We want a classroom robot car for schools that teach programming: a four-wheel-drive ultrasonic robot car that finds its way round obstacles and follows a line. We expect to sell about 10,000 a year. Pupils should be able to see how it works, so don't hide the insides. It lives in a storage tray, so keep it within 290 mm long, 175 mm wide and 220 mm high, leads included, and under 0.8 kg.

It runs indoors on smooth floors, at 0.5 m/s or better on a charged pack. It must turn on the spot with a 0.2 kg add-on aboard, on floors with friction up to 0.8. It should see a wall from 5 cm to 3 m off the nose, and look at least 80 degrees to either side without turning the car. The line is black tape about 20 mm wide on white. Some lessons count wheel travel, so leave something a plug-in reader can count at least every 12 mm. Children lean on things: allow 60 N on top, up to 25 mm sideways and 40 mm fore or aft of the middle. Schools already have 18650 cells and chargers, so run it at 7.4 V from those, charged outside the car, with 50 minutes of driving per charge. One switch must cut everything, and a short circuit must not burn the wiring.

Lesson add-ons fit the Uno R3 board (68.6 x 53.3 mm), so keep its outline, holes and headers. Spare wheels in schools fit a 5.4 mm shaft with flats 3.7 mm apart; keep that too. We make small plastic and electronic components. Our presses are small, so no moulding over about 110 mm, and the cars are put together by hand with ordinary screwdrivers and keys.

---

**Turning on the spot sets the drive**

The hardest duty is a skid turn with the add-on aboard. I take full sideways friction at every wheel, with wheelbase 115 mm, track 130 mm and tyre radius 33 mm. At the brief's limit of 0.8 + 0.2 kg, each wheel needs 0.8 × 9.81 / 4 × 57.5/65 × 0.033 = 0.057 N m. A small brushed gearmotor behind the bridge gives about 0.055 N m peak, so the car itself must stay below about 0.76 kg. I aim for 710 g, which brings the need down to 0.052 N m.

The second case is the 60 N hand. At 25 mm sideways and 40 mm forward, one wheel takes 0.69 × 0.85 × 60 = 35 N, plus 2.2 N of loaded car: about 37 N.

**Layout choices**

| Choice | Taken | Alternative | Why it loses |
|---|---|---|---|
| Steering | two sides at different speeds | steered front axle | cannot turn on the spot |
| Wheelbase | 115 mm | 150 mm | a turn needs 0.068 N m a wheel |
| Reduction | 48:1 | 120:1 | 76 rpm, only 0.26 m/s |
| Frame | two flat decks, 30 mm apart | one moulded tray | 255 mm long, against a 110 mm mould limit |
| Looking sideways | one rangefinder on a servo | three fixed ones | three 15 degree beams leave most of the arc unseen |
| Cells | on the upper deck | between the decks | the motor bolts' ends stand 40 mm apart; the box is 41.4 mm wide |

The motors of front and rear face each other. Their shaft ends are 6.4 mm apart, so the wheelbase can hardly shrink.

**Two decks that clamp the drives**

Each gearmotor is bolted between two acrylic tabs. The tabs' heads stand on the lower deck and their shoulders carry the upper one, so the deck screws clamp them and they need no screws of their own into the decks. Tenons in both decks stop them from turning.

If one tab takes the whole hand, its shoulders bear 60 / (2 × 1.6 × 2.5) = 7.5 MPa. A hand in the middle bends the upper deck between the tab rows, 74 mm apart. On a strip 54.5 mm wide that is 60 × 74/4 / (54.5 × 2.5²/6) = 20 MPa. The hole in the middle about doubles that, to some 40 MPa, against about 70 MPa for acrylic.

**Wheel drives**

The size 130 motor turns 9,100 rpm at 6 V. Stages of 9:24, 12:36, 16:32 and 12:36 teeth give 48:1 and 190 rpm, or 0.66 m/s unloaded. At peak torque the last mesh carries 0.055/0.009 = 6.1 N. On a 2.3 mm face with module 0.5 and a form factor of 0.3, that is 18 MPa. Nylon and acetal gears alternate, so every mesh pairs unlike plastics.

The shaft size is given, and a nylon stub alone would be weak: 37 N at 17 mm on its flats gives about 60 MPa. A 2 mm hardened steel axle therefore runs through both stubs. If it took the whole moment at the outer bearing, it would see 37 × 18.2 / 0.785 = about 860 MPa, against some 1,200 MPa at 38 HRC. The stubs run directly in the ABS housing, greased.

Wheels push onto the flats, with crush ribs to take up moulding scatter. The rim runs 1.65 mm clear of the motor bolt heads, which is why those are low button heads. A disc with 20 slots on each inner shaft end gives a count every 207/20 = 10.4 mm.

**Head and line probes**

A 9 g servo pans the rangefinder 90 degrees each way at 500 degrees/s. The 16 g, 50 mm wide head needs under 0.001 N m to reach that speed in 0.05 s; the servo is rated at 0.06 N m. The transducers sit 24.5 mm behind the nose, so the nose covers their 20 mm blind zone.

Four infrared probes stand 15.5 and 31 mm either side of centre. The inner pair straddles the 20 mm tape and the outer pair catches a lost line. Their tips run 3 mm above the floor, behind the bumper.

**Pieces and processes at 10,000 cars a year**

| Pieces | Material | Process and what it asks |
|---|---|---|
| Decks, motor tabs, servo platform | clear acrylic, 2.5 mm | laser cut; flat outlines, no moulds |
| Head bracket | clear acrylic | laser cut, then one hot bend |
| Transducer bushes | silicone | moulded |
| Posts | brass C360 | sawn hexagon, drilled and tapped |
| Gearbox halves, rims, discs, battery box and lid | ABS, clear for the gearbox halves | injection moulded; thin walls, draft |
| Motor pinion, idler, output gear, inner stub | PA6 | injection moulded |
| Crown and third gear | acetal | injection moulded |
| Motor strap | PP | injection moulded; it must flex |
| Axle | 23MnB4 steel | headed, knurled, hardened |
| Tyre | natural rubber | moulded on a mandrel |
| Cell contacts | DC01 steel, nickel-plated | stamped |
| Cell springs | spring steel, nickel-plated | coiled |
| Heat sink | aluminium 6063-T6 | finned profile, sawn and tapped |
| Nine boards of six kinds | FR4 | etched and soldered |

Bought parts include motors, servo, cells, switch, fuse, gear pins, transducers, connectors and screws.

**Power and leads**

Two 18650 cells in series give 7.4 V. A resettable fuse at the plus contact holds 2.5 A and trips at 5 A; the slide switch follows it and cuts the whole car. At 0.5 A a motor and 0.35 A for the electronics, 2.6 Ah lasts 2.6/2.35 = 1.1 h.

An L298N drives the two motors of each side from one channel. A switching regulator on the controller feeds the servo and sensors. Probe leads lie between the decks and rise through slots in the upper one. Motor leads run inboard of the gearboxes. The rangefinder's four leads loop above the head so that it can pan; the loop tops out near 190 mm.

With the servo stalled, a linear regulator would shed 0.8 × 2.4 = 1.9 W, which may take it to about 125 °C, and 2.7 W on a full pack at 8.4 V. That can burn a finger. The switching one, at 85% efficiency, sheds 0.8 × 5 × 0.15/0.85 = 0.7 W and should stay near 60 °C, which is to be measured. It draws less from the pack than the 0.35 A taken above.

**Assembly and service**

1. Take the gearmotors finished and greased, bolt each between its tabs and press on its disc.
2. Drop the four drives into the lower deck, then fit probes and posts.
3. Fit battery box, comparator and posts to the upper deck. Lower it over the tenons while drawing the probe plugs through, and screw it down.
4. Add driver, controller, shield and servo platform, then centre the servo and fit the head.
5. Plug in the leads, push on the wheels and insert the cells.

The battery lid opens without a tool. Two supply leads cross about 20 mm above it and are pushed aside to change cells.

**Check against the brief**

- Size: met, 255 × 156 × about 190 mm with leads, against 290 × 175 × 220.
- Mass: 710 g by estimate, without the guard, the cut-out and the shield's upper sockets; to be weighed with them.
- Speed: 0.66 m/s unloaded at 6 V on the motors; loaded speed to be tested.
- Turn with 0.2 kg: to be tested, and for short spells only. By calculation it needs 0.052 N m against 0.055 at stall and 0.03 continuous. Motor scatter or the guard's mass can use up that 5%, so a larger reduction has to be worked out.
- 60 N hand: met by calculation on the open deck. The battery lid and the boards cover much of the stated area, and there it is to be tested. Right over a wheel, the axle could bend.
- Side view: met, 90 degrees each way against 80.
- Wall from 5 cm to 3 m, and tape following: to be tested.
- Wheel count: met, 10.4 mm against 12.
- 50 minutes from 18650 cells at 7.4 V: not shown yet. By calculation 2,600 mAh cells last 66 minutes at steady load, and any below 1,960 mAh fall short. But the fuse holds 2.5 A only when cool, hardly more than the 2.35 A drawn, so a larger one has to be chosen. The cells lift out for charging.
- Switch: met on battery power. A USB lead, whose socket isn't in the model yet, could feed the controller past it, so that feed must be blocked. Short circuit: to be tested. The present fuse may pass nearly 5 A for long and a larger one more, so the leads' copper, the switch and the plug have to be sized for the one chosen.
- Wheel shaft: met, 5.4 mm with flats 3.7 mm apart. Uno R3: outline and holes met, headers missed in part. The controller has the R3's sockets of 10, 8, 8 and 6 ways and its six-pin ICSP header; rows of 8, 8, 6 and 6 would lack SDA, SCL, IOREF and the spare pin. The ten-way socket would overlap the head of a screw in the hole beside it by 0.5 mm, so that hole stays empty and the board stands on the other three. But an add-on that plugs onto the controller takes the sensor shield's place. The shield must repeat the sockets and the ICSP header on top; room above its plugs has to be worked out. The ICSP header shares D11 to D13, and SDA and SCL share A4 and A5. The car's own signals on D11, D12, A4 and A5 must therefore move to D2 to D5, which are free.
- Visible insides: met by the clear decks, tabs and gear housings. In coloured ABS the closed housings would hide the gears.
- Mouldings: met, the longest is 91 mm against 110. Hand assembly: met. The car goes together with screws, snaps and push fits. The leads of motors, switch and cell contacts need soldering, and the axles and motor pinions a small press. The gearmotors therefore come finished from the shop that solders the boards, and the switch and contacts with their leads on.

Weak spots, all still open:

- A long stall draws about 2 × 1.7 + 0.35 = 3.75 A, between the 2.5 A that the fuse holds and the 5 A that trips it. So only the bridge chip's thermal shutdown can be counted on to limit it. The hot fins are in children's reach: they need a slotted guard, and a thermal cut-out in the driver's supply. Its setting, room for the guard beside the shield and the sink's cooling behind it have to be worked out.
- The heat sink stands 1.5 mm from the shield's edge. That leaves hardly any room for the guard, so one of the two has to be moved or cut back.
- The beam starts 124 mm up, so it misses low objects close to the car. Finding a way round those takes a second, lower sensor, unless the buyer rules them out.
- Probe tips 3 mm up will catch on sills. The buyer must say whether the cars will meet any; if so, the probes must sit higher.
- The wheels' grip on their shafts depends on moulding scatter and needs a pull test.
- The controller's ten-way socket reaches about 39 mm outside the line of the nearest two posts, so the board gives there under a hand or when an add-on is pressed on. A support under the empty hole has to be added.

The model that follows doesn't show the guard, the cut-out, the larger reduction and fuse, the USB socket with its feed blocked, the board's support, the headers on top of the shield and the four moved signals yet. The guard and cut-out hold up its release, because children could be burnt, and so do the headers and signals, because your add-ons need them. The reduction, the fuse and the USB feed hold it up too, because the turn, the driving time and the switch depend on them.

design.py (build123d, millimetres) builds the pieces and their assembly, and ends with product, the parts list, where each made piece names the folder of its shop programs. Its other words: bodies: what moves as one, the first standing still; joins: how the copies of a body hold; joints: a tree, each at 0 in the pose drawn; stops: copies that meet at the end of a range; couples: gears, screws, belts and cables; rolls: how it runs on the floor; cables: drawn only; order: each copy with the way it comes from, and how far; show: about six seconds of the product at work; along: threaded on before the wire is fixed; yearly: how many are made in a year; spec: the ratings, loads, sizes and flows of such a product; drives: what moves each axis; tools: tool points with their payload. Part 1 of 3:

FILE: design.py
"""Four-wheel-drive robot car with a panning rangefinder and four line probes. The nose points to -y, its left is +x."""
import math

from build123d import *


DRAFT = 0.6
LEAN = math.tan(math.radians(DRAFT))
SHUT_OFF = 3  # draft of the edges along which a mould's halves shut on each other
SHUT_LEAN = math.tan(math.radians(SHUT_OFF))
UP, DOWN = (0, 0, 1), (0, 0, -1)
ON_Z = (Align.CENTER, Align.CENTER, Align.MIN)
UNDER_Z = (Align.CENTER, Align.CENTER, Align.MAX)
FLIP = Rot(180, 0, 0)

# Chassis
SHEET = 2.5
M3_HOLE, M2_HOLE = 3.2, 2.2
POST_L, POST_AF, POST_THREAD, POST_DRILL, POST_CHAMFER = 30, 4.7, 7, 9.5, 0.3
LOWER_Z = 17
UPPER_Z = LOWER_Z + SHEET + POST_L
DECK_TOP = UPPER_Z + SHEET
DECK_L, DECK_W, WAIST_W, WING_L = 255, 147, 100, 34
BUMPER_Y, BUMPER_KNEE, BUMPER_SHOULDER = 94, (50, 117.5), (65.5, 106.5)
NOSE_SLOT_Y = 116
PROBE_Y = 112  # the lower deck's slot keeps the probes behind the bumper
CORNER_SLOT = ((41, 114), (63, 101))
CABLE_HOLE_D, CABLE_HOLE_Y = 18, 95
RIBBON_SLOT, RIBBON_SLOT_X, RIBBON_SLOT_Y = (4.4, 9), (14, 21, 28, 35), 93
CROSS_X = 22.5
DECK_POSTS = [(s * x, y) for x, y in ((50.3, -99), (53, 0), (44, 89)) for s in (1, -1)]
WHEELBASE, TRACK, AXLE_Z = 115, 130, 33
TAB_W, TAB_HEAD_W, TAB_HEAD_H, TAB_PLAY = 12, 18, 3.5, 0.25
TENON_W, TENON_L, TENON_LEAD, TENON_ROOM, TAB_RELIEF = 8, 2.4, 0.6, 1, 0.4

# Gearmotor. Its origin is on the wheel axis in the seam; X runs to the motor, Z to the wheel.
GEARBOX_X = 37.5
CASE_W, CASE_NOSE, CASE_END, CASE_R, CASE_WALL = 22.4, -11.2, 26.3, 4.5, 1.2
OUTER_DEPTH, INNER_DEPTH, CASE_FLOOR = 10, 9, 1.3
LUG_W, LUG_T, LUG_HOLE = 5, 1.5, 2.8
BOLT_X, BOLT_Y, BOLT_HOLE = 20.6, 8.75, 3.2
CASE_SCREWS, CASE_SCREW_SEAT = [(23.6, 5.8), (23.6, -5.8)], 1.5
PEGS, PEG_D = [(-8, 8), (-8, -8)], 1.5
SLEEVE_END, SLEEVE_FLAT, HOOK_X, HOOK_W = 38, 8.8, 31.5, 4
MOTOR_D, MOTOR_FLATS, CAN_L, MOTOR_L, MOTOR_SHAFT = 20, 15, 20, 25, 9.5
MOTOR_TAG = (48.5, 7.3, -9)
STRAP_T, STRAP_W, STRAP_R, STRAP_TIP, STRAP_EYE, STRAP_RING = 0.8, 8, 2, 28.8, 10.2, 14  # its width at the back; the legs widen to their tips
STRAP_WINDOW, STRAP_PULL = (6, 4.4), 0.3
JOURNAL_D, STUB_D, STUB_FLATS, STUB_OUT, STUB_IN = 7, 5.4, 3.7, 19, -18
PIN_D, PIN_L, PIN_Z, PIN_PLAY = 2, 17.8, -8.6, 0.2
AXLE_L, AXLE_KNURL, AXLE_SEAT = 34, (6, 10.5), 1.96  # the knurls lie in the thick hubs, this far from the middle
RUNNING, END_PLAY, FACE_GAP = 0.2, 0.2, 0.1
GEAR_BORE, KNURL_BORE, KNURL_CREST = PIN_D + RUNNING / 2, 1.98, 2.08
SOCKET_PRESS, RIB_R, RIB_BITE = 0.02, 0.35, 0.1  # sockets for the TT shaft, with their crush ribs
# Train of 9:24, 12:36, 16:32 and 12:36 teeth, 48 to 1 in all
MODULE, SHIFT, BACKLASH = 0.5, 0.3, 0.12
Z_MOTOR, Z_CROWN, Z_SMALL, Z_LARGE, Z_IDLER, Z_THIRD = 9, 24, 12, 36, 16, 32
CENTRES = MODULE * (Z_SMALL + Z_LARGE) / 2
CROWN_PITCH_Z = -MODULE * (Z_MOTOR / 2 + SHIFT)
CROWN_ROOT = CROWN_PITCH_Z - 1.25 * MODULE
CROWN_WEB, CROWN_TOP, IDLER_TOP, THIRD_TOP = 1.3, 1, 5.5, 8
IDLER_FACE, THIRD_FACE, OUTPUT_FACE = (-1.4, 0.8), (3.3, 5.3), (5.7, 8)
# Each compound gear stands on a narrow hub of the piece below, so that the gates on its web run free
CROWN_FOOT, STUB_TOP, HUB_R = CROWN_ROOT - CROWN_WEB, IDLER_FACE[0] - END_PLAY, 2.2
STUB_RELIEF = (2.6, 2)  # the inner stub's hub is free of the axle, so wide and so deep
PINION_X, PINION_L = 16.8, 4.8
THRUST_R, WELL_DEPTH, WEB_WELL = 2.5, 0.4, (3.5, 6.5)  # the output gear's gates break off in a well
DISC_D, DISC_T, DISC_Z, DISC_SLOTS, DISC_HUB = 25, 2.5, -15, 20, (9, 1)

# Wheel. Its origin is the middle of the tyre; Z points away from the car.
TYRE_R, TREAD_H, TYRE_WALL, TREAD_BLOCKS = AXLE_Z, 0.75, 1.8, 25
CROWN_HALF, SHOULDER_CENTRE, BEAD_STRETCH = 4.6, 23.8, 0.7
RIM_R, BARREL_R, BORE_R, RIM_HALF, FLANGE_T = 25.4, 23.75, 22.25, 11.7, 1.5  # the flange runs 1.65 clear of the motor bolts
BEAD_Z = RIM_HALF - FLANGE_T
HUB_D, HUB_END, SPOKES, SPOKE_Z, SPOKE_T = 9, -17, 5, 8.4, 2
DISH_R, DISH_DEPTH = 7.5, 2.5

# Battery box. Its origin is the middle of the front face's lower edge.
BOX_AT = (-21.5, -80.5)
BOX_W, BOX_L, BOX_H, BOX_WALL, BOX_FLOOR = 41.4, 89, 21.5, 1.4, 1.3
BOX_RIM = BOX_H - BOX_WALL
WINDOW_W, WINDOW_Z = 11, (17.4, 19.9)
CELL_D, CELL_L, CELL_X = 18.4, 68, 9.5  # 18650 with its protection circuit and button top; a bare one of 65 also makes contact
CELL_Z = BOX_FLOOR + CELL_D / 2
PLATE_T, PLATE_W, PLATE_H, SPRING_L, SPRING_D, SPRING_WIRE = 0.5, 12, 18.6, 6, 7, 0.6
SPRING_FREE, CONTACT_R, CONTACT_EYE, CONTACT_EYE_Z = 11, 0.8, 1.6, 16.6
PIP_D, PIP_H, PIP_Z = 3, 1.2, CELL_D / 2  # meets a plus pole ahead of the guides, or centres a spring
BARBS, BARB_H, BARB_L = (3, 6), 0.3, 1.5  # on both edges of each leg; they bite into the guides
LINK_BRIDGE, LINK_NOTCH = (12, 15.6), 12
GUIDE_GAP, GUIDE_PLAY, GUIDE_T, GUIDE_LIP, GUIDE_LAP, GUIDE_H = PLATE_T + 0.15, 0.1, 1.2, 0.8, 1, 13
FRONT_SEAT = BOX_WALL + LEAN * (BOX_RIM - CELL_Z)  # the contacts lean with the walls that they lie on
REAR_SEAT = FRONT_SEAT + 2 * PLATE_T + PIP_H + SPRING_L + CELL_L
BAY_Y, PARTITION_H = REAR_SEAT - LEAN * (CELL_Z - BOX_FLOOR) + BOX_WALL, 16
BOX_SCREWS, BOX_BOSS_H, BOX_SCREW_Z, SUNK_HEAD = [(0, 7), (0, 64)], 3, 2, 6.72
SWITCH_AT, SWITCH_SIZE, SWITCH_THROW = (-CELL_X, (BAY_Y + BOX_L - BOX_WALL) / 2), (12.7, 6.6, 6.4), 2.4
SWITCH_Z, SWITCH_PLAY, KNOB_H, CLIP_W, CLIP_T, CLIP_HOOK = 18.7, 0.1, 4, 1.6, 1.5, 0.5
LEDGE_Y, LEDGE_L = 2.5, 2.3
FUSE_AT, FUSE_SIZE, FUSE_PITCH, FUSE_LEAD = (CELL_X, BAY_Y + 3.5), (11.4, 3, 12), 5.1, 0.5
LATCH_X, LATCH_W, LATCH_T, LATCH_DROP, CATCH_W, CATCH_OUT, CATCH_Z = 9, 11, 2.3, 2.8, 7, 0.7, 18.8
LEAD_NOTCH_X, LEAD_NOTCH = 1, (3.6, 2.4)

# Servo and head
PLATFORM_POSTS = [(15.4, -NOSE_SLOT_Y), (-15.4, -NOSE_SLOT_Y)]
WASHER_D, WASHER_T = 10, 0.5
PLATFORM_Z = DECK_TOP + WASHER_T + POST_L
PLATFORM_W, PLATFORM_FRONT, PLATFORM_REAR = 39, -121, -78.5
SERVO_Y, SERVO_L, SERVO_W, SERVO_H, SERVO_DOME = -88, 22.4, 12.2, 22.6, 27
EAR_Z, EAR_T, EAR_X, PAN_X = 17, 2, 14, 5
SERVO_Z = PLATFORM_Z + SHEET - EAR_Z
HORN_Z, HORN_H, HORN_T, HORN_SCREW_X, SPLINE_D, SPLINE_H = SERVO_Z + SERVO_DOME + 0.3, 4.5, 1.6, 6.5, 4.8, 2.7
FOOT_Z = HORN_Z + HORN_H
BRACKET_W, BRACKET_FRONT, BRACKET_HEEL, BRACKET_R, EYE_Z, VALLEY_R = 50, -11, 10, 3.5, 24.4, 2
CAN_D, CAN_H, CAN_X = 16, 12, 13
EYE_D, BUSH_D, BUSH_BORE, BUSH_LIP = 17.3, 17.35, 16.1, (18.4, 0.6)
BUSH_RIBS, BUSH_RIB_R, BUSH_BITE = 3, 0.4, 0.2
RANGER_FACE = -3

# Boards. Each table gives the seat of a part that is a piece of its own, and its pins.
PCB, PITCH, PIN_SQUARE, BASE_H, PLUG_L, SOCKET_H, ELBOW_Z, ELBOW_Y = 1.6, 2.54, 0.64, 2.5, 10.4, 8.5, 3.8, 1.5
PROBE_X, PROBE_T, PROBE_SPACER, LED_STAND = (-31, -15.5, 15.5, 31), 1.2, 1, 3.2
PROBE_W, PROBE_FRONT, PROBE_REAR = 12.4, -9, 14
RANGER_SIZE, CRYSTAL_Y = (45, 20), -7.3
RANGER_HOLES, RANGER_HOLE = [(x, y) for x in (-20.7, 20.7) for y in (-8.2, 8.2)], 1.8
CONTROLLER_AT, CONTROLLER_SIZE = (48, -2), (68.58, 53.34)
CONTROLLER_HOLES = [(13.97, 2.54), (15.24, 50.8), (66.04, 7.62), (66.04, 35.56)]  # Uno R3 hole pattern
SHIELD_CORNERS = ((13, -2.5), (69, 55))
DRIVER_AT, DRIVER_SIZE, DRIVER_HOLES = (20, 90.5), 43, [(x, y) for x in (-18.5, 18.5) for y in (-18.5, 18.5)]
SINK_W, SINK_DEPTH, SINK_H, SINK_BASE, SINK_FINS, SINK_FIN, SINK_FACE, CHIP_HOLE_Z = 28, 11, 30, 3.5, 8, 1.2, -11, 17.8
COMPARATOR_AT, COMPARATOR_SIZE, COMPARATOR_HOLES, SPACER_L = (-28, 52), (42, 38), [(-17, -1), (17, -1)], 5
BOARD_Z = DECK_TOP + POST_L
TERMINAL_PITCH, TERMINAL_MOUTH_Z, TERMINAL_FLOOR, JACK_AXIS_Z = 5, 4, 0.8, 6.5


def pins(count, rows=1, pitch=PITCH):
    return [((i - (count - 1) / 2) * pitch, (r - (rows - 1) / 2) * pitch) for r in range(rows) for i in range(count)]


def top(x, y, angle=0, thickness=PCB):
    return Location((x, y, thickness), (0, 0, angle))


def under(x, y, angle=0):
    return Location((x, y, 0), (0, 0, angle)) * FLIP


TERMINAL_PINS, CAN_PINS, JACK_PINS = pins(2, pitch=TERMINAL_PITCH), pins(2, pitch=10), [(13.7, 0), (7.7, 0), (10.7, -4.7)]
JACK_SLOTS = [(1, 3), (1, 3), (3, 1)]  # DC-005 hole pattern: pin, sleeve and switch
CHIP_PINS = [((7 - k) * PITCH / 2, 9.6 if k % 2 == 0 else 4.55) for k in range(15)]  # Multiwatt 15
# reference: (seat, pins, hole or slots)
PROBE_PARTS = {"D1": (top(3, -6.6, 0, PROBE_T), pins(2), 0.8), "Q1": (top(-3, -6.6, 0, PROBE_T), pins(2), 0.8),
               "J1": (top(0, 11.5, 0, PROBE_T), pins(3), 1)}
RANGER_PARTS = {"LS1": (under(-CAN_X, 0, 90), CAN_PINS, 1.2), "MK1": (under(CAN_X, 0, 90), CAN_PINS, 1.2),
                "Y1": (under(0, CRYSTAL_Y), pins(2, pitch=4.88), 0.8), "J1": (top(0, 8.2), pins(4), 1)}
STACK = {"J1": (54.61, 50.8, 8), "J2": (30.23, 50.8, 10), "J3": (36.83, 2.54, 8), "J4": (57.15, 2.54, 6)}  # Uno R3 header rows
CONTROLLER_PARTS = {**{ref: (top(x, y), pins(n), 1) for ref, (x, y, n) in STACK.items()}, "J5": (top(-3.6, 7.62), JACK_PINS, JACK_SLOTS),
                    "J6": (top(64.9, 27.94, 90), pins(3, 2), 1)}  # J6 is the R3's ICSP header
SHIELD_PARTS = {**{ref: (under(x, y), pins(n), 1) for ref, (x, y, n) in STACK.items()},
                "J5": (top(44.5, 19), pins(14, 3), 1), "J6": (top(57.15, 9.5), pins(6, 3), 1),
                "J7": (top(22, 32, 90), pins(4), 1), "J8": (top(48, 34, 90), pins(6), 1),
                "J9": (top(18, 3.1, 90), TERMINAL_PINS, 1.3), "J10": (top(18, 10.6), pins(2), 1)}
DRIVER_PARTS = {"U1": (top(0, SINK_FACE), CHIP_PINS, 1), "J1": (top(-8.6, 17.5), TERMINAL_PINS, 1.3),
                "J2": (top(17.5, 0, -90), TERMINAL_PINS, 1.3), "J3": (top(-17.5, 0, 90), TERMINAL_PINS, 1.3),
                "J4": (top(5.7, 18.5), pins(6), 1)}
COMPARATOR_PARTS = {**{f"J{k + 1}": (top(x, 15.5), pins(3), 1) for k, (x, _) in enumerate(pins(4, pitch=9))},
                    "J5": (top(11, -16), pins(6), 1)}


def spots(seat, points):
    return [tuple((seat * Pos(*p)).position)[:2] for p in points]


CONTROLLER = Location((*CONTROLLER_AT, BOARD_Z), (0, 0, 90))
SHIELD = CONTROLLER * Pos(0, 0, PCB + SOCKET_H + BASE_H)
DRIVER = Pos(*DRIVER_AT, BOARD_Z)
COMPARATOR = Pos(*COMPARATOR_AT, DECK_TOP + SPACER_L)
BOX = Pos(*BOX_AT, DECK_TOP)
BOARD_POSTS = spots(CONTROLLER, CONTROLLER_HOLES[:1] + CONTROLLER_HOLES[2:]) + spots(DRIVER, DRIVER_HOLES)  # the ten-way socket leaves no room for a screw head in the second hole


# ---------------------------------------------------------------- chassis

def deck_outline(slot_y):
    """What both decks share: bumpers, wheel recesses, wings, slots and cable holes."""
    with BuildSketch() as deck:
        Rectangle(WAIST_W, 2 * BUMPER_Y)
        RectangleRounded(DECK_W, WING_L, 2)
        with BuildLine():
            knee, tip = BUMPER_KNEE, (DECK_W / 2, BUMPER_Y)
            ThreePointArc((-knee[0], knee[1]), (0, DECK_L / 2), knee)
            for s in (1, -1):
                ThreePointArc(*[(s * x, y) for x, y in (knee, BUMPER_SHOULDER, tip)])
            Line((-tip[0], tip[1]), tip)
        bumper = make_face()
        mirror(bumper, Plane.XZ)
        fillet([v for v in deck.vertices() if abs(abs(v.Y) - BUMPER_Y) < 0.01 or abs(abs(v.X) - WAIST_W / 2) + abs(abs(v.Y) - WING_L / 2) < 0.01], 1)
        with GridLocations(0, 2 * slot_y, 1, 2):
            SlotCenterToCenter(2 * PROBE_X[-1], M3_HOLE, mode=Mode.SUBTRACT)
        for sx in (1, -1):
            for sy in (1, -1):
                a, b = (Vector(sx * x, sy * y) for x, y in CORNER_SLOT)
                SlotCenterPoint((a + b) / 2, b, M3_HOLE, mode=Mode.SUBTRACT)
        with GridLocations(0, 2 * CABLE_HOLE_Y, 1, 2):
            Circle(CABLE_HOLE_D / 2, mode=Mode.SUBTRACT)
        with Locations([(sx * x, sy * RIBBON_SLOT_Y) for x in RIBBON_SLOT_X for sx in (1, -1) for sy in (1, -1)]):
            Rectangle(*RIBBON_SLOT, mode=Mode.SUBTRACT)
        with GridLocations(2 * CROSS_X, WHEELBASE, 2, 2):  # openings for disc readers
            Rectangle(6, 20, mode=Mode.SUBTRACT)
            Rectangle(13, 7, mode=Mode.SUBTRACT)
        with GridLocations(2 * 46.5, 0, 2, 1):
            Rectangle(3, 14, mode=Mode.SUBTRACT)
        with Locations(DECK_POSTS), Locations((0, 0)):
            Circle(M3_HOLE / 2, mode=Mode.SUBTRACT)
        with GridLocations(2 * 69, 14, 2, 2), Locations((0, 0)):  # spare holes in the wings
            Circle(M3_HOLE / 2, mode=Mode.SUBTRACT)
        with GridLocations(14, 2 * 122.7, 2, 2):  # spare holes in the bumpers
            Circle(M3_HOLE / 2, mode=Mode.SUBTRACT)
    return deck.sketch


def tab_slots(width, inner_play):
    """Slots for the inner motor tabs, and notches in the deck's edge for the outer ones."""
    with BuildSketch() as slots:
        for x, play in ((GEARBOX_X - INNER_DEPTH - SHEET / 2, inner_play), (GEARBOX_X + OUTER_DEPTH + SHEET / 2, TAB_PLAY)):
            with GridLocations(2 * x, WHEELBASE - 2 * BOLT_X, 2, 2):
                Rectangle(SHEET + play, width + TAB_PLAY)
    return slots.sketch


def make_lower_deck():
    with BuildPart() as deck:
        with BuildSketch():
            add(deck_outline(PROBE_Y))
            add(tab_slots(TAB_W, TAB_PLAY), mode=Mode.SUBTRACT)
            with GridLocations(11, WHEELBASE, 3, 2):  # spare holes
                Circle(M3_HOLE / 2, mode=Mode.SUBTRACT)
            with Locations((22, 0), (-22, 0), (0, 3.5), (0, -3.5), (0, 26), (5, 37), (-5, 37), (0, -75)):
                Circle(M3_HOLE / 2, mode=Mode.SUBTRACT)
            with GridLocations(30, 36, 2, 2):
                Rectangle(4, 8, mode=Mode.SUBTRACT)
        extrude(amount=SHEET)
    return deck.part


def make_upper_deck():
    with BuildPart() as deck:
        with BuildSketch():
            add(deck_outline(NOSE_SLOT_Y))
            add(tab_slots(TENON_W, TENON_ROOM), mode=Mode.SUBTRACT)  # wide, so that the deck drops over all its tenons at once
            with Locations(BOARD_POSTS + spots(BOX, BOX_SCREWS) + spots(COMPARATOR, COMPARATOR_HOLES)):
                Circle(M3_HOLE / 2, mode=Mode.SUBTRACT)
        extrude(amount=SHEET)
    return deck.part


def make_motor_tab():
    """Its head stands on the lower deck and its shoulders carry the upper, so the post screws clamp it between them.
    A tenon in each deck takes the wheel's torque. The origin is between its holes."""
    foot, shoulder = LOWER_Z + SHEET - AXLE_Z, UPPER_Z - AXLE_Z
    with BuildPart() as tab:
        with BuildSketch() as outline:
            with Locations((0, foot - TENON_L)):
                Rectangle(TAB_W, POST_L + TENON_L, align=(Align.CENTER, Align.MIN))
                Rectangle(TENON_W, POST_L + 2 * TENON_L, align=(Align.CENTER, Align.MIN))
            ends = outline.vertices().group_by(Axis.Y)
            chamfer(ends[0] + ends[-1], TENON_LEAD)
            with Locations((0, foot)):
                Rectangle(TAB_HEAD_W, TAB_HEAD_H, align=(Align.CENTER, Align.MIN))
            fillet(outline.vertices().filter_by_position(Axis.Y, foot + 1, 0), 1)
            with Locations([(s * width / 2, y) for width, y in ((TAB_W, foot), (TENON_W, shoulder)) for s in (1, -1)]):
                Circle(TAB_RELIEF, mode=Mode.SUBTRACT)
            with GridLocations(0, 2 * BOLT_Y, 1, 2):
                Circle(M3_HOLE / 2, mode=Mode.SUBTRACT)
        extrude(amount=SHEET)
    return tab.part


def make_post():
    """M3 at both ends."""
    point = 1.25 / math.tan(math.radians(59))
    corner = POST_AF / 2 / math.cos(math.radians(30))
    with BuildPart() as post:
        with BuildSketch():
            RegularPolygon(corner, 6)
        extrude(amount=POST_L)
        with BuildSketch(Plane.XZ) as turned:
            Polygon((0, POST_DRILL + point), (1.25, POST_DRILL), (1.25, POST_THREAD), (1.5, POST_THREAD), (1.5, 0), (corner - POST_CHAMFER, 0),
                    (corner + 0.2, POST_CHAMFER + 0.2), (corner + 0.2, POST_L / 2), (0, POST_L / 2), align=None)
            mirror(about=Plane.XZ.offset(-POST_L / 2))
        revolve(axis=Axis.Z, mode=Mode.INTERSECT)
    return post.part


def make_servo_platform():
    """The servo slides in from behind, so that its lead and plug stay under the sheet."""
    gap, front = SERVO_L + 0.4, SERVO_Y - SERVO_W / 2 - 0.2  # 9 g micro servo
    with BuildPart() as platform:
        with BuildSketch() as outline:
            with Locations((0, (PLATFORM_FRONT + PLATFORM_REAR) / 2)):
                RectangleRounded(PLATFORM_W, PLATFORM_REAR - PLATFORM_FRONT, 3)
            with Locations((0, front)):  # open to the rear
                Rectangle(gap, 2 * SERVO_W, align=(Align.CENTER, Align.MIN), mode=Mode.SUBTRACT)
            corners = outline.vertices().filter_by_position(Axis.X, -gap / 2 - 0.1, gap / 2 + 0.1).group_by(Axis.Y)
            fillet(corners[-1], 1.5)
            fillet(corners[0], 0.8)
            with Locations(PLATFORM_POSTS + [(0, -NOSE_SLOT_Y)]):
                Circle(M3_HOLE / 2, mode=Mode.SUBTRACT)
            with Locations((0, SERVO_Y)), GridLocations(2 * EAR_X, 0, 2, 1):
                Circle(M2_HOLE / 2, mode=Mode.SUBTRACT)
        extrude(amount=SHEET)
    return platform.part


def bracket_face():
    """The upright's two lobes and the valley between them, about the middle of the transducers."""
    lobe = BRACKET_W / 2 - CAN_X
    with BuildSketch() as face:
        Rectangle(BRACKET_W, EYE_Z - SHEET - BRACKET_R, align=(Align.CENTER, Align.MAX))
        with GridLocations(2 * CAN_X, 0, 2, 1):
            Circle(lobe)
        valley = math.sqrt((lobe + VALLEY_R) ** 2 - CAN_X ** 2)
        touch = lobe / (lobe + VALLEY_R)
        Polygon((-CAN_X, 0), (CAN_X, 0), (CAN_X * (1 - touch), valley * touch), (-CAN_X * (1 - touch), valley * touch), align=None)
        with Locations((0, valley)):
            Circle(VALLEY_R, mode=Mode.SUBTRACT)
        with GridLocations(2 * CAN_X, 0, 2, 1):
            Circle(EYE_D / 2, mode=Mode.SUBTRACT)
    return face.sketch


def bracket_foot():
    with BuildSketch() as foot:
        with Locations((0, BRACKET_HEEL)):
            Rectangle(BRACKET_W, BRACKET_HEEL - BRACKET_FRONT - SHEET - BRACKET_R, align=(Align.CENTER, Align.MAX))
        fillet(foot.vertices().group_by(Axis.Y)[-1], 5)
        Circle(2.2, mode=Mode.SUBTRACT)  # access to the horn's screw
        with GridLocations(2 * HORN_SCREW_X, 0, 2, 1):
            Circle(M2_HOLE / 2, mode=Mode.SUBTRACT)
    return foot.sketch


def make_head_bracket():
    """The origin is on the pan axis, under the foot."""
    outer = BRACKET_R + SHEET
    with BuildPart() as bracket:
        extrude(bracket_foot(), amount=SHEET, dir=UP)
        with BuildSketch(Plane.YZ):
            with Locations((BRACKET_FRONT + outer, outer)):
                Circle(outer)
                Circle(BRACKET_R, mode=Mode.SUBTRACT)
                Rectangle(outer, outer, align=(Align.MAX, Align.MAX), mode=Mode.INTERSECT)
        extrude(amount=BRACKET_W / 2, both=True)
        with BuildSketch(Plane.XZ.offset(-BRACKET_FRONT)):
            with Locations((0, EYE_Z)):
                add(bracket_face())
        extrude(amount=SHEET, dir=(0, 1, 0))
    return bracket.part


def make_transducer_bush():
    """Holds a transducer in the bracket's eye. Only its ribs touch the can, so a thumb pushes it in. Its lip lies on the bracket's rear face, z = 0."""
    bore, outside, (lip, lip_t) = BUSH_BORE / 2, BUSH_D / 2, BUSH_LIP
    with BuildPart() as bush:
        with BuildSketch(Plane.XZ):
            Polygon((bore + 0.3, -lip_t), (lip / 2, -lip_t), (lip / 2, 0), (outside, 0), (outside, SHEET - 0.4), (outside - 0.1, SHEET), (bore, SHEET), (bore, 0), align=None)
        revolve(axis=Axis.Z)
        with PolarLocations(CAN_D / 2 - BUSH_BITE + BUSH_RIB_R, BUSH_RIBS, start_angle=90), Locations((0, 0, lip_t)):
            Cylinder(BUSH_RIB_R, SHEET - lip_t, align=ON_Z)
            Cone(0.1, BUSH_RIB_R, lip_t, align=UNDER_Z)
    return bush.part


# ---------------------------------------------------------------- gearmotor

def case_outline(inset=0):
    with BuildSketch() as outline:
        with Locations(((CASE_NOSE + CASE_END) / 2, 0)):
            Rectangle(CASE_END - CASE_NOSE - 2 * inset, CASE_W - 2 * inset)
        fillet(outline.vertices().group_by(Axis.X)[0], CASE_R - inset)
    return outline.sketch


def flatted(diameter, flats):
    with BuildSketch() as section:
        Circle(diameter / 2)
        Rectangle(diameter + 1, flats, mode=Mode.INTERSECT)
    return section.sketch


def stub_socket():
    """For the 5.4 x 3.7 TT shaft. The flats carry the torque. The arcs grip lightly, and two pointed crush ribs on each flat take up the mouldings' scatter."""
    with BuildSketch() as section:
        add(flatted(STUB_D - SOCKET_PRESS, STUB_FLATS + RIB_BITE))
        with GridLocations(2, STUB_FLATS + 2 * (RIB_R - RIB_BITE), 2, 2):
            RegularPolygon(RIB_R, 4, mode=Mode.SUBTRACT)
    return section.sketch


def gear_room(depth):
    with BuildPart() as room:
        extrude(case_outline(CASE_WALL), amount=depth - CASE_FLOOR, taper=DRAFT)
    return room.part


def motor_seat():
    """For a size 130 motor; its nose is centred in the end wall."""
    with BuildPart() as seat:
        with BuildSketch(Plane.YZ.offset(CASE_END)):
            add(flatted(MOTOR_D + 0.2, MOTOR_FLATS + 0.2))
        extrude(amount=SLEEVE_END - CASE_END + 1)
        with BuildSketch():
            with Locations((CASE_END, 0)):
                Rectangle(SLEEVE_END - CASE_END + 1, 2 * MOTOR_D, align=(Align.MIN, Align.CENTER))
        extrude(amount=MOTOR_D, taper=DRAFT, mode=Mode.INTERSECT)
        with BuildSketch(Plane.YZ.offset(CASE_END)):
            Circle(3.08)
        extrude(amount=2, both=True)
    return seat.part


def gearbox_half(depth):
    """What both halves share. The seam is z = 0."""
    floor = depth - CASE_FLOOR
    with BuildPart() as sleeve:
        with BuildSketch(Plane.YZ.offset(CASE_END - 1)):
            add(flatted(CASE_W - 0.1, 2 * SLEEVE_FLAT))
        extrude(amount=SLEEVE_END - CASE_END + 2)
        with BuildSketch():
            Rectangle(2 * SLEEVE_END, 2 * CASE_W)
        extrude(amount=depth, taper=DRAFT, mode=Mode.INTERSECT)
    with BuildPart() as room:
        add(gear_room(depth))
        with BuildSketch(Plane.XY.offset(-0.5)):  # bosses round the bolts, screws and pegs
            Polygon((18, 13), (18, 6.6), (22, 3.4), (28, 3.4), (28, 13), align=None)
            with Locations((PEGS[0][0] - 1.4, PEGS[0][1] + 1.4)):
                RectangleRounded(6, 6, 1.6)
            mirror(about=Plane.XZ)
        extrude(amount=depth, taper=-DRAFT, mode=Mode.SUBTRACT)
        fillet([e for e in room.edges() if e.center().Z > 1], CASE_WALL / 2)
    with BuildPart() as half:
        extrude(case_outline(), amount=depth, taper=DRAFT)
        fillet([e for e in half.edges().group_by(Axis.Z)[-1] if e.center().X < CASE_END - 1], 0.8)
        add(sleeve.part)
        add(room.part, mode=Mode.SUBTRACT)
        add(motor_seat(), mode=Mode.SUBTRACT)
        with BuildSketch():  # lug
            with Locations((CASE_NOSE - LUG_W / 2 + 0.5, 0)):
                RectangleRounded(LUG_W + 1, LUG_W, 0.5)
            with Locations((CASE_NOSE - LUG_W / 2, 0)):
                Circle(LUG_HOLE / 2, mode=Mode.SUBTRACT)
        extrude(amount=LUG_T)
        with BuildSketch(Plane.XZ):  # hook for the strap, with its lead-in
            with Locations((HOOK_X, SLEEVE_FLAT)):
                Polygon((0, 0), (4, 0), (1, STRAP_T + 0.3), (0, STRAP_T + 0.3), align=None)
        extrude(amount=HOOK_W / 2, both=True)
        with Locations((BOLT_X, BOLT_Y), (BOLT_X, -BOLT_Y)):
            Cone(BOLT_HOLE / 2 + LEAN * depth, BOLT_HOLE / 2, depth, align=ON_Z, mode=Mode.SUBTRACT)
        with Locations((24.1, 9), (24.1, -9)):  # coring
            Cone(0.9, 0.8, floor - 1, align=ON_Z, mode=Mode.SUBTRACT)
        Cylinder((JOURNAL_D + RUNNING) / 2, depth, align=ON_Z, mode=Mode.SUBTRACT)
        with Locations((0, 0, floor)):
            Cone(JOURNAL_D / 2 + 0.4, JOURNAL_D / 2, 0.4, align=ON_Z, mode=Mode.SUBTRACT)
    return half.part


def make_outer_half():
    seat = THIRD_TOP + END_PLAY
    with BuildPart() as half:
        add(gearbox_half(OUTER_DEPTH))
        with Locations((CENTRES, 0, seat)):
            Cylinder(THRUST_R, OUTER_DEPTH - CASE_FLOOR - seat, align=ON_Z)
            Cylinder(PIN_D / 2 + 0.03, PIN_Z + PIN_L + PIN_PLAY / 2 - seat, align=ON_Z, mode=Mode.SUBTRACT)
        with Locations(PEGS):
            Cone(PEG_D / 2 + 0.05, PEG_D / 2 - 0.03, 7, align=ON_Z, mode=Mode.SUBTRACT)
        with Locations(CASE_SCREWS):
            Cone(0.68, 0.6, 7, align=ON_Z, mode=Mode.SUBTRACT)
    return half.part


def make_inner_half():
    seat, floor = -CROWN_FOOT + FACE_GAP, INNER_DEPTH - CASE_FLOOR
    with BuildPart() as half:
        add(gearbox_half(INNER_DEPTH))
        with Locations((CENTRES, 0, floor)):  # the pin's boss stands out as a locating nub
            Cone(2.05, 2, CASE_FLOOR + 1.2, align=ON_Z)
        with Locations((CENTRES, 0, seat)):
            Cone(2, 2.1, floor - seat, align=ON_Z)
            Cylinder(PIN_D / 2 + 0.03, -PIN_Z + PIN_PLAY / 2 - seat, align=ON_Z, mode=Mode.SUBTRACT)
        with Locations(PEGS):
            Cone(PEG_D / 2 - 0.1, PEG_D / 2, 2, align=UNDER_Z)
        with Locations(CASE_SCREWS):
            Cone(1, 0.9, INNER_DEPTH, align=ON_Z, mode=Mode.SUBTRACT)
            with Locations((0, 0, INNER_DEPTH)):
                Cylinder(1.7, CASE_SCREW_SEAT, align=UNDER_Z, mode=Mode.SUBTRACT)
    return half.part


def polar(radius, angle):
    return (radius * math.cos(angle), radius * math.sin(angle))


def teeth(count, shift=0.0, gap_on_x=False):
    """Involute teeth of 20 degrees, with a tooth or a gap on the X axis."""
    pitch, pressure = MODULE * count / 2, math.radians(20)
    base, root, tip = pitch * math.cos(pressure), pitch + MODULE * (shift - 1.25), pitch + MODULE * (shift + (0.9 if count < Z_IDLER else 1))
    at_pitch = (MODULE * (math.pi / 2 + 2 * shift * math.tan(pressure)) - BACKLASH / 2) / (2 * pitch)

    def half(radius):
        angle = math.acos(min(base / radius, 1))
        return at_pitch + math.tan(pressure) - pressure - math.tan(angle) + angle

    start = max(base, root)
    flank = (start, (start + tip) / 2, tip)
    with BuildSketch() as wheel:
        with BuildLine():
            for k in range(count):
                middle, step = 2 * math.pi * (k + gap_on_x / 2) / count, 2 * math.pi / count
                for s in (1, -1):
                    ThreePointArc(*[polar(r, middle + s * half(r)) for r in flank])
                    if root < base:
                        Line(*[polar(r, middle + s * half(base)) for r in (root, base)])
                Line(polar(tip, middle - half(tip)), polar(tip, middle + half(tip)))
                Line(polar(root, middle + half(root)), polar(root, middle + step - half(root)))
        make_face()
    return wheel.sketch


def gear_blank(count, shift, span, gap_on_x=False):
    with BuildPart() as blank:
        with BuildSketch(Plane.XY.offset(span[0])):
            add(teeth(count, shift, gap_on_x))
        extrude(amount=span[1] - span[0], dir=UP)
    return blank.part


def make_motor_pinion():
    with BuildPart() as pinion:
        add(gear_blank(Z_MOTOR, SHIFT, (0, PINION_L)))
        Hole(KNURL_BORE / 2)
        Cone(PIN_D / 2 + 0.2, PIN_D / 2 - 0.1, 0.3, align=ON_Z, mode=Mode.SUBTRACT)
    return pinion.part


def make_crown_gear():
    """Face teeth for the motor's pinion, and the pinion of the second stage."""
    pitch, root = MODULE * Z_CROWN / 2, CROWN_ROOT
    with BuildPart() as tooth:
        for radius, width_at_root, width_at_tip in ((pitch - 0.1, 1.05, 0.4), (pitch + 1.1, 1.6, 0.22)):
            with BuildSketch(Plane.YZ.offset(radius)):
                crest = CROWN_PITCH_Z + 0.9 * MODULE
                Polygon((-width_at_root / 2, root), (width_at_root / 2, root), (width_at_tip / 2, crest), (-width_at_tip / 2, crest), align=None)
        loft(ruled=True)
    with BuildPart() as gear:
        with Locations((0, 0, root)):
            Cylinder(pitch + 1.3, CROWN_WEB, align=UNDER_Z)
        with PolarLocations(0, Z_CROWN, start_angle=180 / Z_CROWN):
            add(tooth.part)
        add(gear_blank(Z_SMALL, SHIFT, (root, CROWN_TOP), True))
        with Locations((0, 0, CROWN_TOP)):
            Cone(HUB_R + 0.1, HUB_R, THIRD_FACE[0] - FACE_GAP - CROWN_TOP, align=ON_Z)
        Hole(GEAR_BORE / 2, depth=10)
    return gear.part


def make_idler_gear():
    """Turns freely on the output axle."""
    with BuildPart() as gear:
        add(gear_blank(Z_LARGE, -SHIFT, IDLER_FACE))
        add(gear_blank(Z_IDLER, 0, (IDLER_FACE[1], IDLER_TOP)))
        with Locations((0, 0, IDLER_TOP + FACE_GAP)):
            Cylinder(THRUST_R, FACE_GAP, align=UNDER_Z)
        Hole(GEAR_BORE / 2, depth=10)
    return gear.part


def make_third_gear():
    with BuildPart() as gear:
        add(gear_blank(Z_THIRD, 0, THIRD_FACE, True))
        add(gear_blank(Z_SMALL, SHIFT, (THIRD_FACE[1], THIRD_TOP), True))
        Hole(GEAR_BORE / 2, depth=10)
    return gear.part


def stub(start, end):
    """The flatted end of a TT gearmotor's shaft, 5.4 across and 3.7 over the flats. The hole in its tip steadies the mould's pin."""
    with BuildPart() as shaft:
        with BuildSketch(Plane.XY.offset(start)):
            add(flatted(STUB_D, STUB_FLATS))
        extrude(amount=end - start, dir=UP)
        chamfer(shaft.edges().group_by(Axis.Z)[-1], 0.3)
        with Locations((0, 0, end)):
            Cylinder(0.6, end - AXLE_L / 2, align=UNDER_Z, mode=Mode.SUBTRACT)
    return shaft.part


def axle_bore(mouth):
    """Drafted along the knurl, and tight on the plain end of the axle"""
    radius = AXLE_SEAT / 2 + LEAN * (AXLE_KNURL[1] - mouth)
    with BuildPart() as bore:
        with BuildSketch(Plane.XZ):
            Polygon((0, mouth), (radius + 0.2, mouth), (radius, mouth + 0.2), (AXLE_SEAT / 2, AXLE_KNURL[1]), (AXLE_SEAT / 2, AXLE_L / 2), (0, AXLE_L / 2), align=None)
        revolve(axis=Axis.Z)
    return bore.part


def make_output_gear():
    shoulder = TRACK / 2 - GEARBOX_X + HUB_END
    with BuildPart() as gear:
        add(gear_blank(Z_LARGE, -SHIFT, OUTPUT_FACE))
        with Locations((0, 0, OUTPUT_FACE[1])):
            Cylinder(JOURNAL_D / 2 + 1.2, OUTER_DEPTH - CASE_FLOOR - END_PLAY - OUTPUT_FACE[1], align=ON_Z)
            Cylinder(JOURNAL_D / 2, shoulder - OUTPUT_FACE[1], align=ON_Z)
        add(stub(shoulder, STUB_OUT))
        add(axle_bore(OUTPUT_FACE[0]), mode=Mode.SUBTRACT)
        with BuildSketch(Plane.XY.offset(OUTPUT_FACE[0])):
            Circle(WEB_WELL[1])
            Circle(WEB_WELL[0], mode=Mode.SUBTRACT)
        extrude(amount=WELL_DEPTH, mode=Mode.SUBTRACT)
    return gear.part


def make_inner_stub():
    """Built with Z pointing away from the wheel."""
    flange = INNER_DEPTH - CASE_FLOOR - END_PLAY
    with BuildPart() as shaft:
        with BuildSketch(Plane.XZ):
            Polygon((0, -STUB_TOP), (HUB_R, -STUB_TOP), (2.4, flange - 1), (4.3, flange - 1), (4.3, flange), (JOURNAL_D / 2, flange), (JOURNAL_D / 2, INNER_DEPTH + 0.3),
                    (STUB_D / 2 + 0.15, INNER_DEPTH + 0.3), (STUB_D / 2 + 0.1, -DISC_Z - DISC_T), (0, -DISC_Z - DISC_T), align=None)
        revolve(axis=Axis.Z)
        add(stub(-DISC_Z - DISC_T, -STUB_IN))
        with Locations((0, 0, -STUB_TOP)):
            Cone(STUB_RELIEF[0] / 2 + 0.05, STUB_RELIEF[0] / 2, STUB_RELIEF[1], align=ON_Z, mode=Mode.SUBTRACT)
        add(axle_bore(STUB_RELIEF[1] - STUB_TOP), mode=Mode.SUBTRACT)
    return shaft.part


def make_axle():
    """Runs through both stubs and carries the wheel's bending load. Knurled where the output gear and the inner stub are pressed on"""
    with BuildPart() as axle:
        Cylinder(PIN_D / 2, AXLE_L)
        chamfer(axle.edges().filter_by(GeomType.CIRCLE), 0.2)
    return axle.part


def strap_form(grow, width):
    """The U over which the strap lies, opening and widening toward its tips."""
    back = CASE_END + MOTOR_L
    with BuildPart() as form:
        for x in (back + grow, STRAP_TIP):
            with BuildSketch(Plane.YZ.offset(x)):
                Rectangle(width + 2 * SHUT_LEAN * (back - x), 2 * (SLEEVE_FLAT + grow + LEAN * (back + grow - x)))
        loft(ruled=True)
        fillet(form.edges().filter_by(Axis.Y).group_by(Axis.X)[-1], STRAP_R + grow)
    return form.part


def make_motor_strap():
    back, side = CASE_END + MOTOR_L, SLEEVE_FLAT
    with BuildPart() as strap:
        add(strap_form(STRAP_T, STRAP_W))
        add(strap_form(0, 2 * STRAP_W), mode=Mode.SUBTRACT)
        with BuildSketch(Plane.YZ.offset(back)):
            Circle(STRAP_RING / 2)
            Rectangle(STRAP_RING, 2 * (side - STRAP_R), mode=Mode.INTERSECT)
        extrude(amount=STRAP_T)
        with BuildSketch(Plane.YZ.offset(back)):
            Circle(STRAP_EYE / 2)
        extrude(amount=STRAP_T, mode=Mode.SUBTRACT)
        with Locations((HOOK_X + STRAP_PULL + STRAP_WINDOW[0] / 2, 0)):  # set short, so that its back springs against the motor
            Box(*STRAP_WINDOW, 4 * side, mode=Mode.SUBTRACT)
    return strap.part


def make_slotted_disc():
    with BuildPart() as disc:
        with BuildSketch():
            Circle(DISC_D / 2)
            with PolarLocations(DISC_D / 2 - 3.2, DISC_SLOTS):
                Rectangle(3.4, 1.3, mode=Mode.SUBTRACT)
        extrude(amount=DISC_T)
        Cylinder(DISC_HUB[0] / 2, DISC_HUB[1], align=UNDER_Z)
        extrude(stub_socket(), amount=DISC_T, both=True, mode=Mode.SUBTRACT)
    return disc.part


def make_motor_can():
    """Size 130, with its magnets; the shaft points along +Z from the front face."""
    with BuildPart() as can:
        extrude(flatted(MOTOR_D, MOTOR_FLATS), amount=CAN_L, dir=DOWN)
        fillet(can.edges().group_by(Axis.Z)[-1], 0.8)
        Cylinder(3, 1.6, align=ON_Z)
        with Locations((0, 0, -1)):
            Cylinder(6.7, CAN_L, align=UNDER_Z, mode=Mode.SUBTRACT)
        Hole(PIN_D / 2 + 0.03)
    return can.part


def make_motor_cap():
    with BuildPart() as cap:
        with BuildSketch(Plane.XY.offset(-CAN_L)):
            add(flatted(MOTOR_D, MOTOR_FLATS))
        extrude(amount=MOTOR_L - CAN_L, dir=DOWN)
        fillet(cap.edges().group_by(Axis.Z)[0], 1.5)
        with Locations((0, 0, -MOTOR_L)):
            Cylinder(5, 2, align=UNDER_Z)
        with Locations((0, 0, -CAN_L)):
            Cylinder(5, 3.5, align=UNDER_Z, mode=Mode.SUBTRACT)
        with Locations([(s * MOTOR_TAG[1], MOTOR_TAG[2] + 2, CASE_END - MOTOR_TAG[0]) for s in (1, -1)]):  # solder tags
            Box(0.4, 4, 2)
        Hole(PIN_D / 2 + 0.03, depth=40)
    return cap.part


def make_motor_rotor():
    with BuildPart() as rotor:
        with Locations((0, 0, MOTOR_SHAFT - PINION_L)):
            Cylinder(PIN_D / 2, MOTOR_SHAFT - PINION_L + MOTOR_L + 3, align=UNDER_Z)
        with BuildSketch(Plane.XY.offset(MOTOR_SHAFT)):  # straight knurl under the pinion
            Polygon(*[polar(KNURL_CREST / 2 - 0.1 * (k % 2), k * math.pi / 12) for k in range(24)], align=None)
        extrude(amount=-PINION_L)
        with BuildSketch(Plane.XY.offset(-4)):  # three poles
            Circle(6.3)
            with PolarLocations(5, 3):
                Rectangle(4, 1.6, mode=Mode.SUBTRACT)
        extrude(amount=12, dir=DOWN)
        with Locations((0, 0, -1.1)):  # thrust collar and commutator
            Cylinder(2, MOTOR_L - 2.7, align=UNDER_Z)
    return rotor.part


# ---------------------------------------------------------------- wheel

def make_rim():
    socket = STUB_OUT - (TRACK / 2 - GEARBOX_X) + 0.3
    face, dish = SPOKE_Z + SPOKE_T, SPOKE_Z + SPOKE_T - DISH_DEPTH
    with BuildPart() as rim:
        with BuildSketch(Plane.XZ):  # barrel and flanges
            low = [(BORE_R + 0.3, -RIM_HALF), (RIM_R, -RIM_HALF), (RIM_R, -BEAD_Z - 0.4), (BARREL_R, -BEAD_Z)]
            Polygon(*low, *[(r, -z) for r, z in low[:0:-1]], (BORE_R + 0.5, RIM_HALF), (BORE_R, face), (BORE_R, SPOKE_Z), align=None)
        revolve(axis=Axis.Z)
        with BuildSketch(Plane.XY.offset(SPOKE_Z)):  # five-pointed star
            with PolarLocations(0, SPOKES):
                Polygon((0, -7.6), (BORE_R + 1, -2.9), (BORE_R + 1, 2.9), (0, 7.6), align=None)
            Circle(DISH_R, mode=Mode.SUBTRACT)
        extrude(amount=SPOKE_T, taper=8)
        with BuildSketch(Plane.XY.offset(SPOKE_Z)):  # a rib behind each spoke
            with PolarLocations((BORE_R + 0.8 + DISH_R + 0.5) / 2, SPOKES):
                Rectangle(BORE_R + 0.3 - DISH_R, 1.3)
        extrude(amount=-4.2, taper=1)
        with BuildSketch(Plane.XZ):  # dish, cap and hub
            Polygon((0, HUB_END), (HUB_D / 2 - 0.1, HUB_END), (HUB_D / 2 + 0.15, dish - 1.8), (DISH_R + 1.2, dish - 1.8), (DISH_R + 1.5, face), (DISH_R, face),
                    (DISH_R - 0.5, dish), (4.2, dish), (3.8, face - 0.5), (0, face - 0.5), align=None)
        revolve(axis=Axis.Z)
        with BuildSketch(Plane.XY.offset(HUB_END)):  # socket for the TT shaft
            add(stub_socket())
        extrude(amount=socket - HUB_END, mode=Mode.SUBTRACT)
        with BuildSketch(Plane.XY.offset(HUB_END)):
            add(flatted(STUB_D + 0.5, STUB_FLATS + 0.5))
        extrude(amount=4.5, taper=4.5, mode=Mode.SUBTRACT)  # lead-in, up to the ribs' crests
        with Locations((0, 0, socket)):
            Cone(1.75, 1.55, dish - socket, align=ON_Z, mode=Mode.SUBTRACT)
        with PolarLocations(14, SPOKES), Locations((0, 0, face)):
            Cone(0.6, 0.9, 0.5, align=UNDER_Z, mode=Mode.SUBTRACT)
    return rim.part


def tyre_section(crown, flat, wall_r, bead):
    """A tyre's section, solid down to its beads: the crown, a round shoulder that ends at wall_r, and the points of the bead."""
    shoulder = crown - SHOULDER_CENTRE
    wall_z = flat + math.sqrt(shoulder ** 2 - (wall_r - SHOULDER_CENTRE) ** 2)
    with BuildSketch() as section:
        with BuildLine():
            Line((crown, -flat), (crown, flat))
            for s in (1, -1):
                TangentArc((crown, s * flat), (wall_r, s * wall_z), tangent=(0, s))
            Polyline((wall_r, wall_z), *bead, *[(r, -z) for r, z in bead[::-1]], (wall_r, -wall_z))
        make_face()
    return section.sketch


def tyre_hollow():
    with BuildPart() as hollow:
        with BuildSketch(Plane.XZ):
            add(tyre_section(TYRE_R - TREAD_H - TYRE_WALL, CROWN_HALF, 27, [(RIM_R - 0.4, BEAD_Z - 1.9), (BARREL_R - 1, BEAD_Z - 2.1)]))
        revolve(axis=Axis.Z)
    return hollow.part


def make_tyre():
    """Its beads are smaller than the rim's barrel and grip it."""
    with BuildPart() as skin:
        with BuildSketch(Plane.YZ):
            add(tyre_section(TYRE_R, CROWN_HALF - 0.3, RIM_R, [(BARREL_R, BEAD_Z)]))
        revolve(axis=Axis.Z)
    with BuildPart() as blocks:  # one pitch of the tread: a chevron and two shoulder blocks
        with BuildSketch(Plane.YZ.offset(27)):
            Polygon((-1.2, 1.1), (4.2, 1.1), (1.4, 5.9), (-4, 5.9), align=None)
            Polygon((-1.6, 7.6), (3.8, 7.6), (3, 11.8), (-1.8, 11.8), align=None)
            mirror(about=Plane.XZ)
        extrude(amount=8, dir=(1, 0, 0))
    with BuildPart() as tyre:
        with PolarLocations(0, TREAD_BLOCKS):
            add(blocks.part)
        add(skin.part, mode=Mode.INTERSECT)
        with BuildSketch(Plane.XZ):  # draft on the inner faces of the shoulder blocks
            Polygon((30.5, 7.4), (TYRE_R, 7.4), (TYRE_R, 8.5), align=None)
            mirror(about=Plane.XZ)
        revolve(axis=Axis.Z, mode=Mode.SUBTRACT)
        with BuildSketch(Plane.XZ):
            add(tyre_section(TYRE_R - TREAD_H, CROWN_HALF, RIM_R, [(RIM_R, BEAD_Z + 0.4), (BARREL_R, BEAD_Z), (BARREL_R - BEAD_STRETCH, BEAD_Z - 0.2)]))
        revolve(axis=Axis.Z)
        add(tyre_hollow(), mode=Mode.SUBTRACT)
    return tyre.part


# ---------------------------------------------------------------- battery box

def box_room():
    """The cells' room and the switch's bay, with a partition between them and round corners"""
    with BuildPart() as room:
        with BuildSketch(Plane.XY.offset(BOX_RIM)):
            with Locations((0, BOX_L / 2)):
                Rectangle(BOX_W - 2 * BOX_WALL, BOX_L - 2 * BOX_WALL)
        extrude(amount=BOX_FLOOR - BOX_RIM, taper=DRAFT)
        add(rib((0, BAY_Y - BOX_WALL / 2), (BOX_W, BOX_WALL), BOX_FLOOR, PARTITION_H), mode=Mode.SUBTRACT)
        fillet([e for e in room.edges() if e.center().Z < PARTITION_H - 1], BOX_WALL / 2)
    return room.part


def rib(centre, size, foot, head):
    """A wall or rib that stands between two heights and thins toward its free end."""
    with BuildPart() as wall:
        with BuildSketch(Plane.XY.offset(foot)):
            with Locations(centre):
                Rectangle(*size)
        extrude(amount=head - foot, taper=DRAFT)
    return wall.part

def contact_guide(x, side, wall, way):
    """An angle that takes one edge of a contact; it stands on the wall at y = wall and reaches along way."""
    edge, depth = PLATE_W / 2 + GUIDE_PLAY, GUIDE_GAP + GUIDE_LIP
    corners = [(edge, -0.5), (edge + GUIDE_T, -0.5), (edge + GUIDE_T, depth), (PLATE_W / 2 - GUIDE_LAP, depth), (PLATE_W / 2 - GUIDE_LAP, GUIDE_GAP), (edge, GUIDE_GAP)]
    with BuildPart() as guide:
        with BuildSketch(Plane.XY.offset(BOX_FLOOR)):
            Polygon(*[(x + side * u, wall + way * v) for u, v in corners][::side * way], align=None)
        extrude(amount=GUIDE_H - BOX_FLOOR, taper=DRAFT)
    return guide.part


def contact_seat(x, wall, way):
    """The square corner in which a contact's foot stands, between its guides"""
    with BuildPart() as seat:
        with BuildSketch(Plane.XY.offset(BOX_FLOOR)):
            with Locations((x, wall + way * BOX_WALL / 2)):
                Rectangle(PLATE_W + GUIDE_T, BOX_WALL)
        extrude(amount=BOX_WALL, taper=-DRAFT)
    return seat.part


def clip_wedge(side, *levels):
    """A block at one end of the switch, as wide as the clip, which tapers to its hook. Each level is (z, from, to), measured outward from the switch's middle."""
    with BuildPart() as wedge:
        for z, start, end in levels:
            with BuildSketch(Plane.XY.offset(z)):
                with Locations((SWITCH_AT[0] + side * (start + end) / 2, SWITCH_AT[1])):
                    Rectangle(end - start, CLIP_W + 2 * SHUT_LEAN * (SWITCH_Z - z))
        loft(ruled=True)
    return wedge.part


def clip_window(side):
    """The room under the hook of a switch clip, open through the floor."""
    head, face, width = SWITCH_Z + SWITCH_PLAY, SWITCH_SIZE[0] / 2 + SWITCH_PLAY, 1.8
    return clip_wedge(side, (0, face - width - SHUT_LEAN * head, face + LEAN * head), (head, face - width, face))


def switch_pocket():
    """Four ledges under the switch, stops on all its sides and a clip over each end. The leads leave by the open corner"""
    (sx, sy), (length, width, height) = SWITCH_AT, SWITCH_SIZE
    ledge, head = SWITCH_Z - height, BOX_RIM - END_PLAY
    hook, back, draft = length / 2 - CLIP_HOOK, length / 2 + SWITCH_PLAY + CLIP_T, LEAN * (head - BOX_FLOOR)
    with BuildPart() as pocket:
        for x, side, size in ((-length / 2, -1, 2.4), (-length / 2, 1, 2.4), (length / 2, 1, 2.4), (2, -1, 1.3)):
            add(rib((sx + x, sy + side * (LEDGE_Y + LEDGE_L / 2)), (size, LEDGE_L), BOX_FLOOR, PARTITION_H - 0.5))
        with BuildSketch(Plane.XY.offset(ledge)):
            with Locations(SWITCH_AT):
                Rectangle(length + 2 * SWITCH_PLAY, width + 2 * SWITCH_PLAY)
        extrude(amount=height, taper=-DRAFT, mode=Mode.SUBTRACT)
        for side in (1, -1):
            add(clip_wedge(side, (BOX_FLOOR, hook - draft, back + draft), (head, hook, back)))
        with BuildSketch(Plane.XY.offset(head - 0.8)):  # lead-in of the hooks
            with Locations(SWITCH_AT):
                Rectangle(length - 2 * CLIP_HOOK - 0.2, width)
        extrude(amount=1, taper=-45, mode=Mode.SUBTRACT)
    return pocket.part


def make_battery_box():
    sag = LEAN * (CELL_Z - BOX_FLOOR)
    contacts = [(x, seat + way * sag, way) for seat, way in ((FRONT_SEAT, 1), (REAR_SEAT, -1)) for x in (-CELL_X, CELL_X)]
    with BuildPart() as box:
        with BuildSketch(Plane.XY.offset(BOX_RIM)):
            with Locations((0, BOX_L / 2)):
                RectangleRounded(BOX_W, BOX_L, 0.8)
        extrude(amount=-BOX_RIM, taper=DRAFT)
        fillet([e for e in box.edges().group_by(Axis.Z)[0] if e.length > 30], 0.6)
        add(box_room(), mode=Mode.SUBTRACT)
        with BuildSketch(Plane.XZ) as front:  # the front wall rises to the lid's top
            with Locations((0, BOX_RIM)):
                Rectangle(BOX_W - 1.6, BOX_WALL, align=(Align.CENTER, Align.MIN))
            fillet(front.vertices().group_by(Axis.Y)[-1], 1.2)
        extrude(amount=-BOX_WALL)
        add([contact_seat(*contact) for contact in contacts], mode=Mode.SUBTRACT)
        add([contact_guide(x, side, wall, way) for x, wall, way in contacts for side in (1, -1)])
        for y in (20, 48):  # dividers between the cells
            add(rib((0, y), (1.6, 5), BOX_FLOOR, 6))
        add(switch_pocket())
        add([clip_window(side) for side in (1, -1)], mode=Mode.SUBTRACT)
        with BuildSketch(Plane.YZ.offset(LATCH_X)):  # catch for the lid; a thumb on the wall under it lets go
            with Locations((BOX_L, CATCH_Z)):
                Polygon((-0.5, 0), (CATCH_OUT, 0), (CATCH_OUT, 0.3), (0, BOX_RIM - CATCH_Z), (-0.5, BOX_RIM - CATCH_Z), align=None)
        extrude(amount=CATCH_W / 2, both=True)
        with Locations(BOX_SCREWS):  # countersunk heads, sunk in bosses that keep the cells off them
            with Locations((0, 0, BOX_FLOOR)):
                Cone(4.9, 3.9, BOX_BOSS_H - BOX_FLOOR, align=ON_Z)
            with Locations((0, 0, BOX_SCREW_Z)):
                CounterSinkHole(M3_HOLE / 2, SUNK_HEAD / 2, depth=BOX_SCREW_Z, counter_sink_angle=90)
                Cylinder(SUNK_HEAD / 2, BOX_BOSS_H - BOX_SCREW_Z, align=ON_Z, mode=Mode.SUBTRACT)
        with Locations((0, 0, WINDOW_Z[0])):
            Box(WINDOW_W, 2 * FRONT_SEAT + 0.4, WINDOW_Z[1] - WINDOW_Z[0], align=ON_Z, mode=Mode.SUBTRACT)
        with Locations((LEAD_NOTCH_X, BOX_L, BOX_RIM)):  # way out for the leads
            Box(LEAD_NOTCH[0], 4, LEAD_NOTCH[1], align=UNDER_Z, mode=Mode.SUBTRACT)
    return box.part


def latch_window():
    """The room for the box's catch in the lid's latch, open through the top."""
    with BuildPart() as window:
        with Locations((LATCH_X, BOX_L + CATCH_OUT / 2, CATCH_Z - FACE_GAP)):
            Box(CATCH_W + 0.6, CATCH_OUT + 0.7, BOX_H - CATCH_Z + 1, align=ON_Z)
    return window.part


def make_battery_lid():
    """Its tongue hooks into the window, and its latch snaps over the catch on the rear wall."""
    start, tongue = BOX_WALL + END_PLAY, WINDOW_Z[1] - END_PLAY
    with BuildPart() as lid:
        with Locations((0, (start + BOX_L) / 2, BOX_RIM)):
            Box(BOX_W, BOX_L - start, BOX_WALL, align=ON_Z)
        fillet([e for e in lid.edges().group_by(Axis.Z)[-1] if e.length > BOX_W + 1], 1.2)
        with BuildSketch(Plane.YZ):
            Polygon((0.3, tongue - 0.3), (0.3, tongue - 1.3), (start + 1.4, tongue - 1.3), (start + 1.4, BOX_RIM), (start, BOX_RIM), (start, tongue), (0.7, tongue), align=None)
        extrude(amount=WINDOW_W / 2 - 0.3, both=True)
        with GridLocations(BOX_W - 2 * BOX_WALL - 1.5, 0, 2, 1), Locations((0, BOX_L - start, BOX_RIM)):  # lips inside the walls; their ends stop the lid from sliding back
            Box(1.2, BOX_L - 10, 1.5, align=(Align.CENTER, Align.MAX, Align.MAX))
        with BuildSketch(Plane.YZ.offset(LATCH_X)):
            with Locations((BOX_L, BOX_RIM)):
                Polygon((0, 0), (FACE_GAP, 0), (FACE_GAP, 1 - LATCH_DROP), (FACE_GAP + CATCH_OUT, -LATCH_DROP), (LATCH_T, -LATCH_DROP), (LATCH_T, BOX_WALL), (0, BOX_WALL), align=None)
        extrude(amount=LATCH_W / 2, both=True)
        add(latch_window(), mode=Mode.SUBTRACT)
        with Locations((*SWITCH_AT, BOX_RIM)):
            Box(SWITCH_THROW + 3.6, 4, BOX_WALL, align=ON_Z, mode=Mode.SUBTRACT)
    return lid.part


def contact_leg(x):
    """The lower end of a contact, from its left edge to its right, as (x, y, corner radius)."""
    half = PLATE_W / 2
    edge = [(half, 0, CONTACT_R), *[corner for y in BARBS for corner in ((half, y - BARB_L, 0), (half + BARB_H, y, 0), (half, y, 0))]]
    return [(x - u, y, r) for u, y, r in edge[::-1]] + [(x + u, y, r) for u, y, r in edge]


def end_corners():
    return [*contact_leg(0), (PLATE_W / 2, PLATE_H, CONTACT_R), (-PLATE_W / 2, PLATE_H, CONTACT_R)]
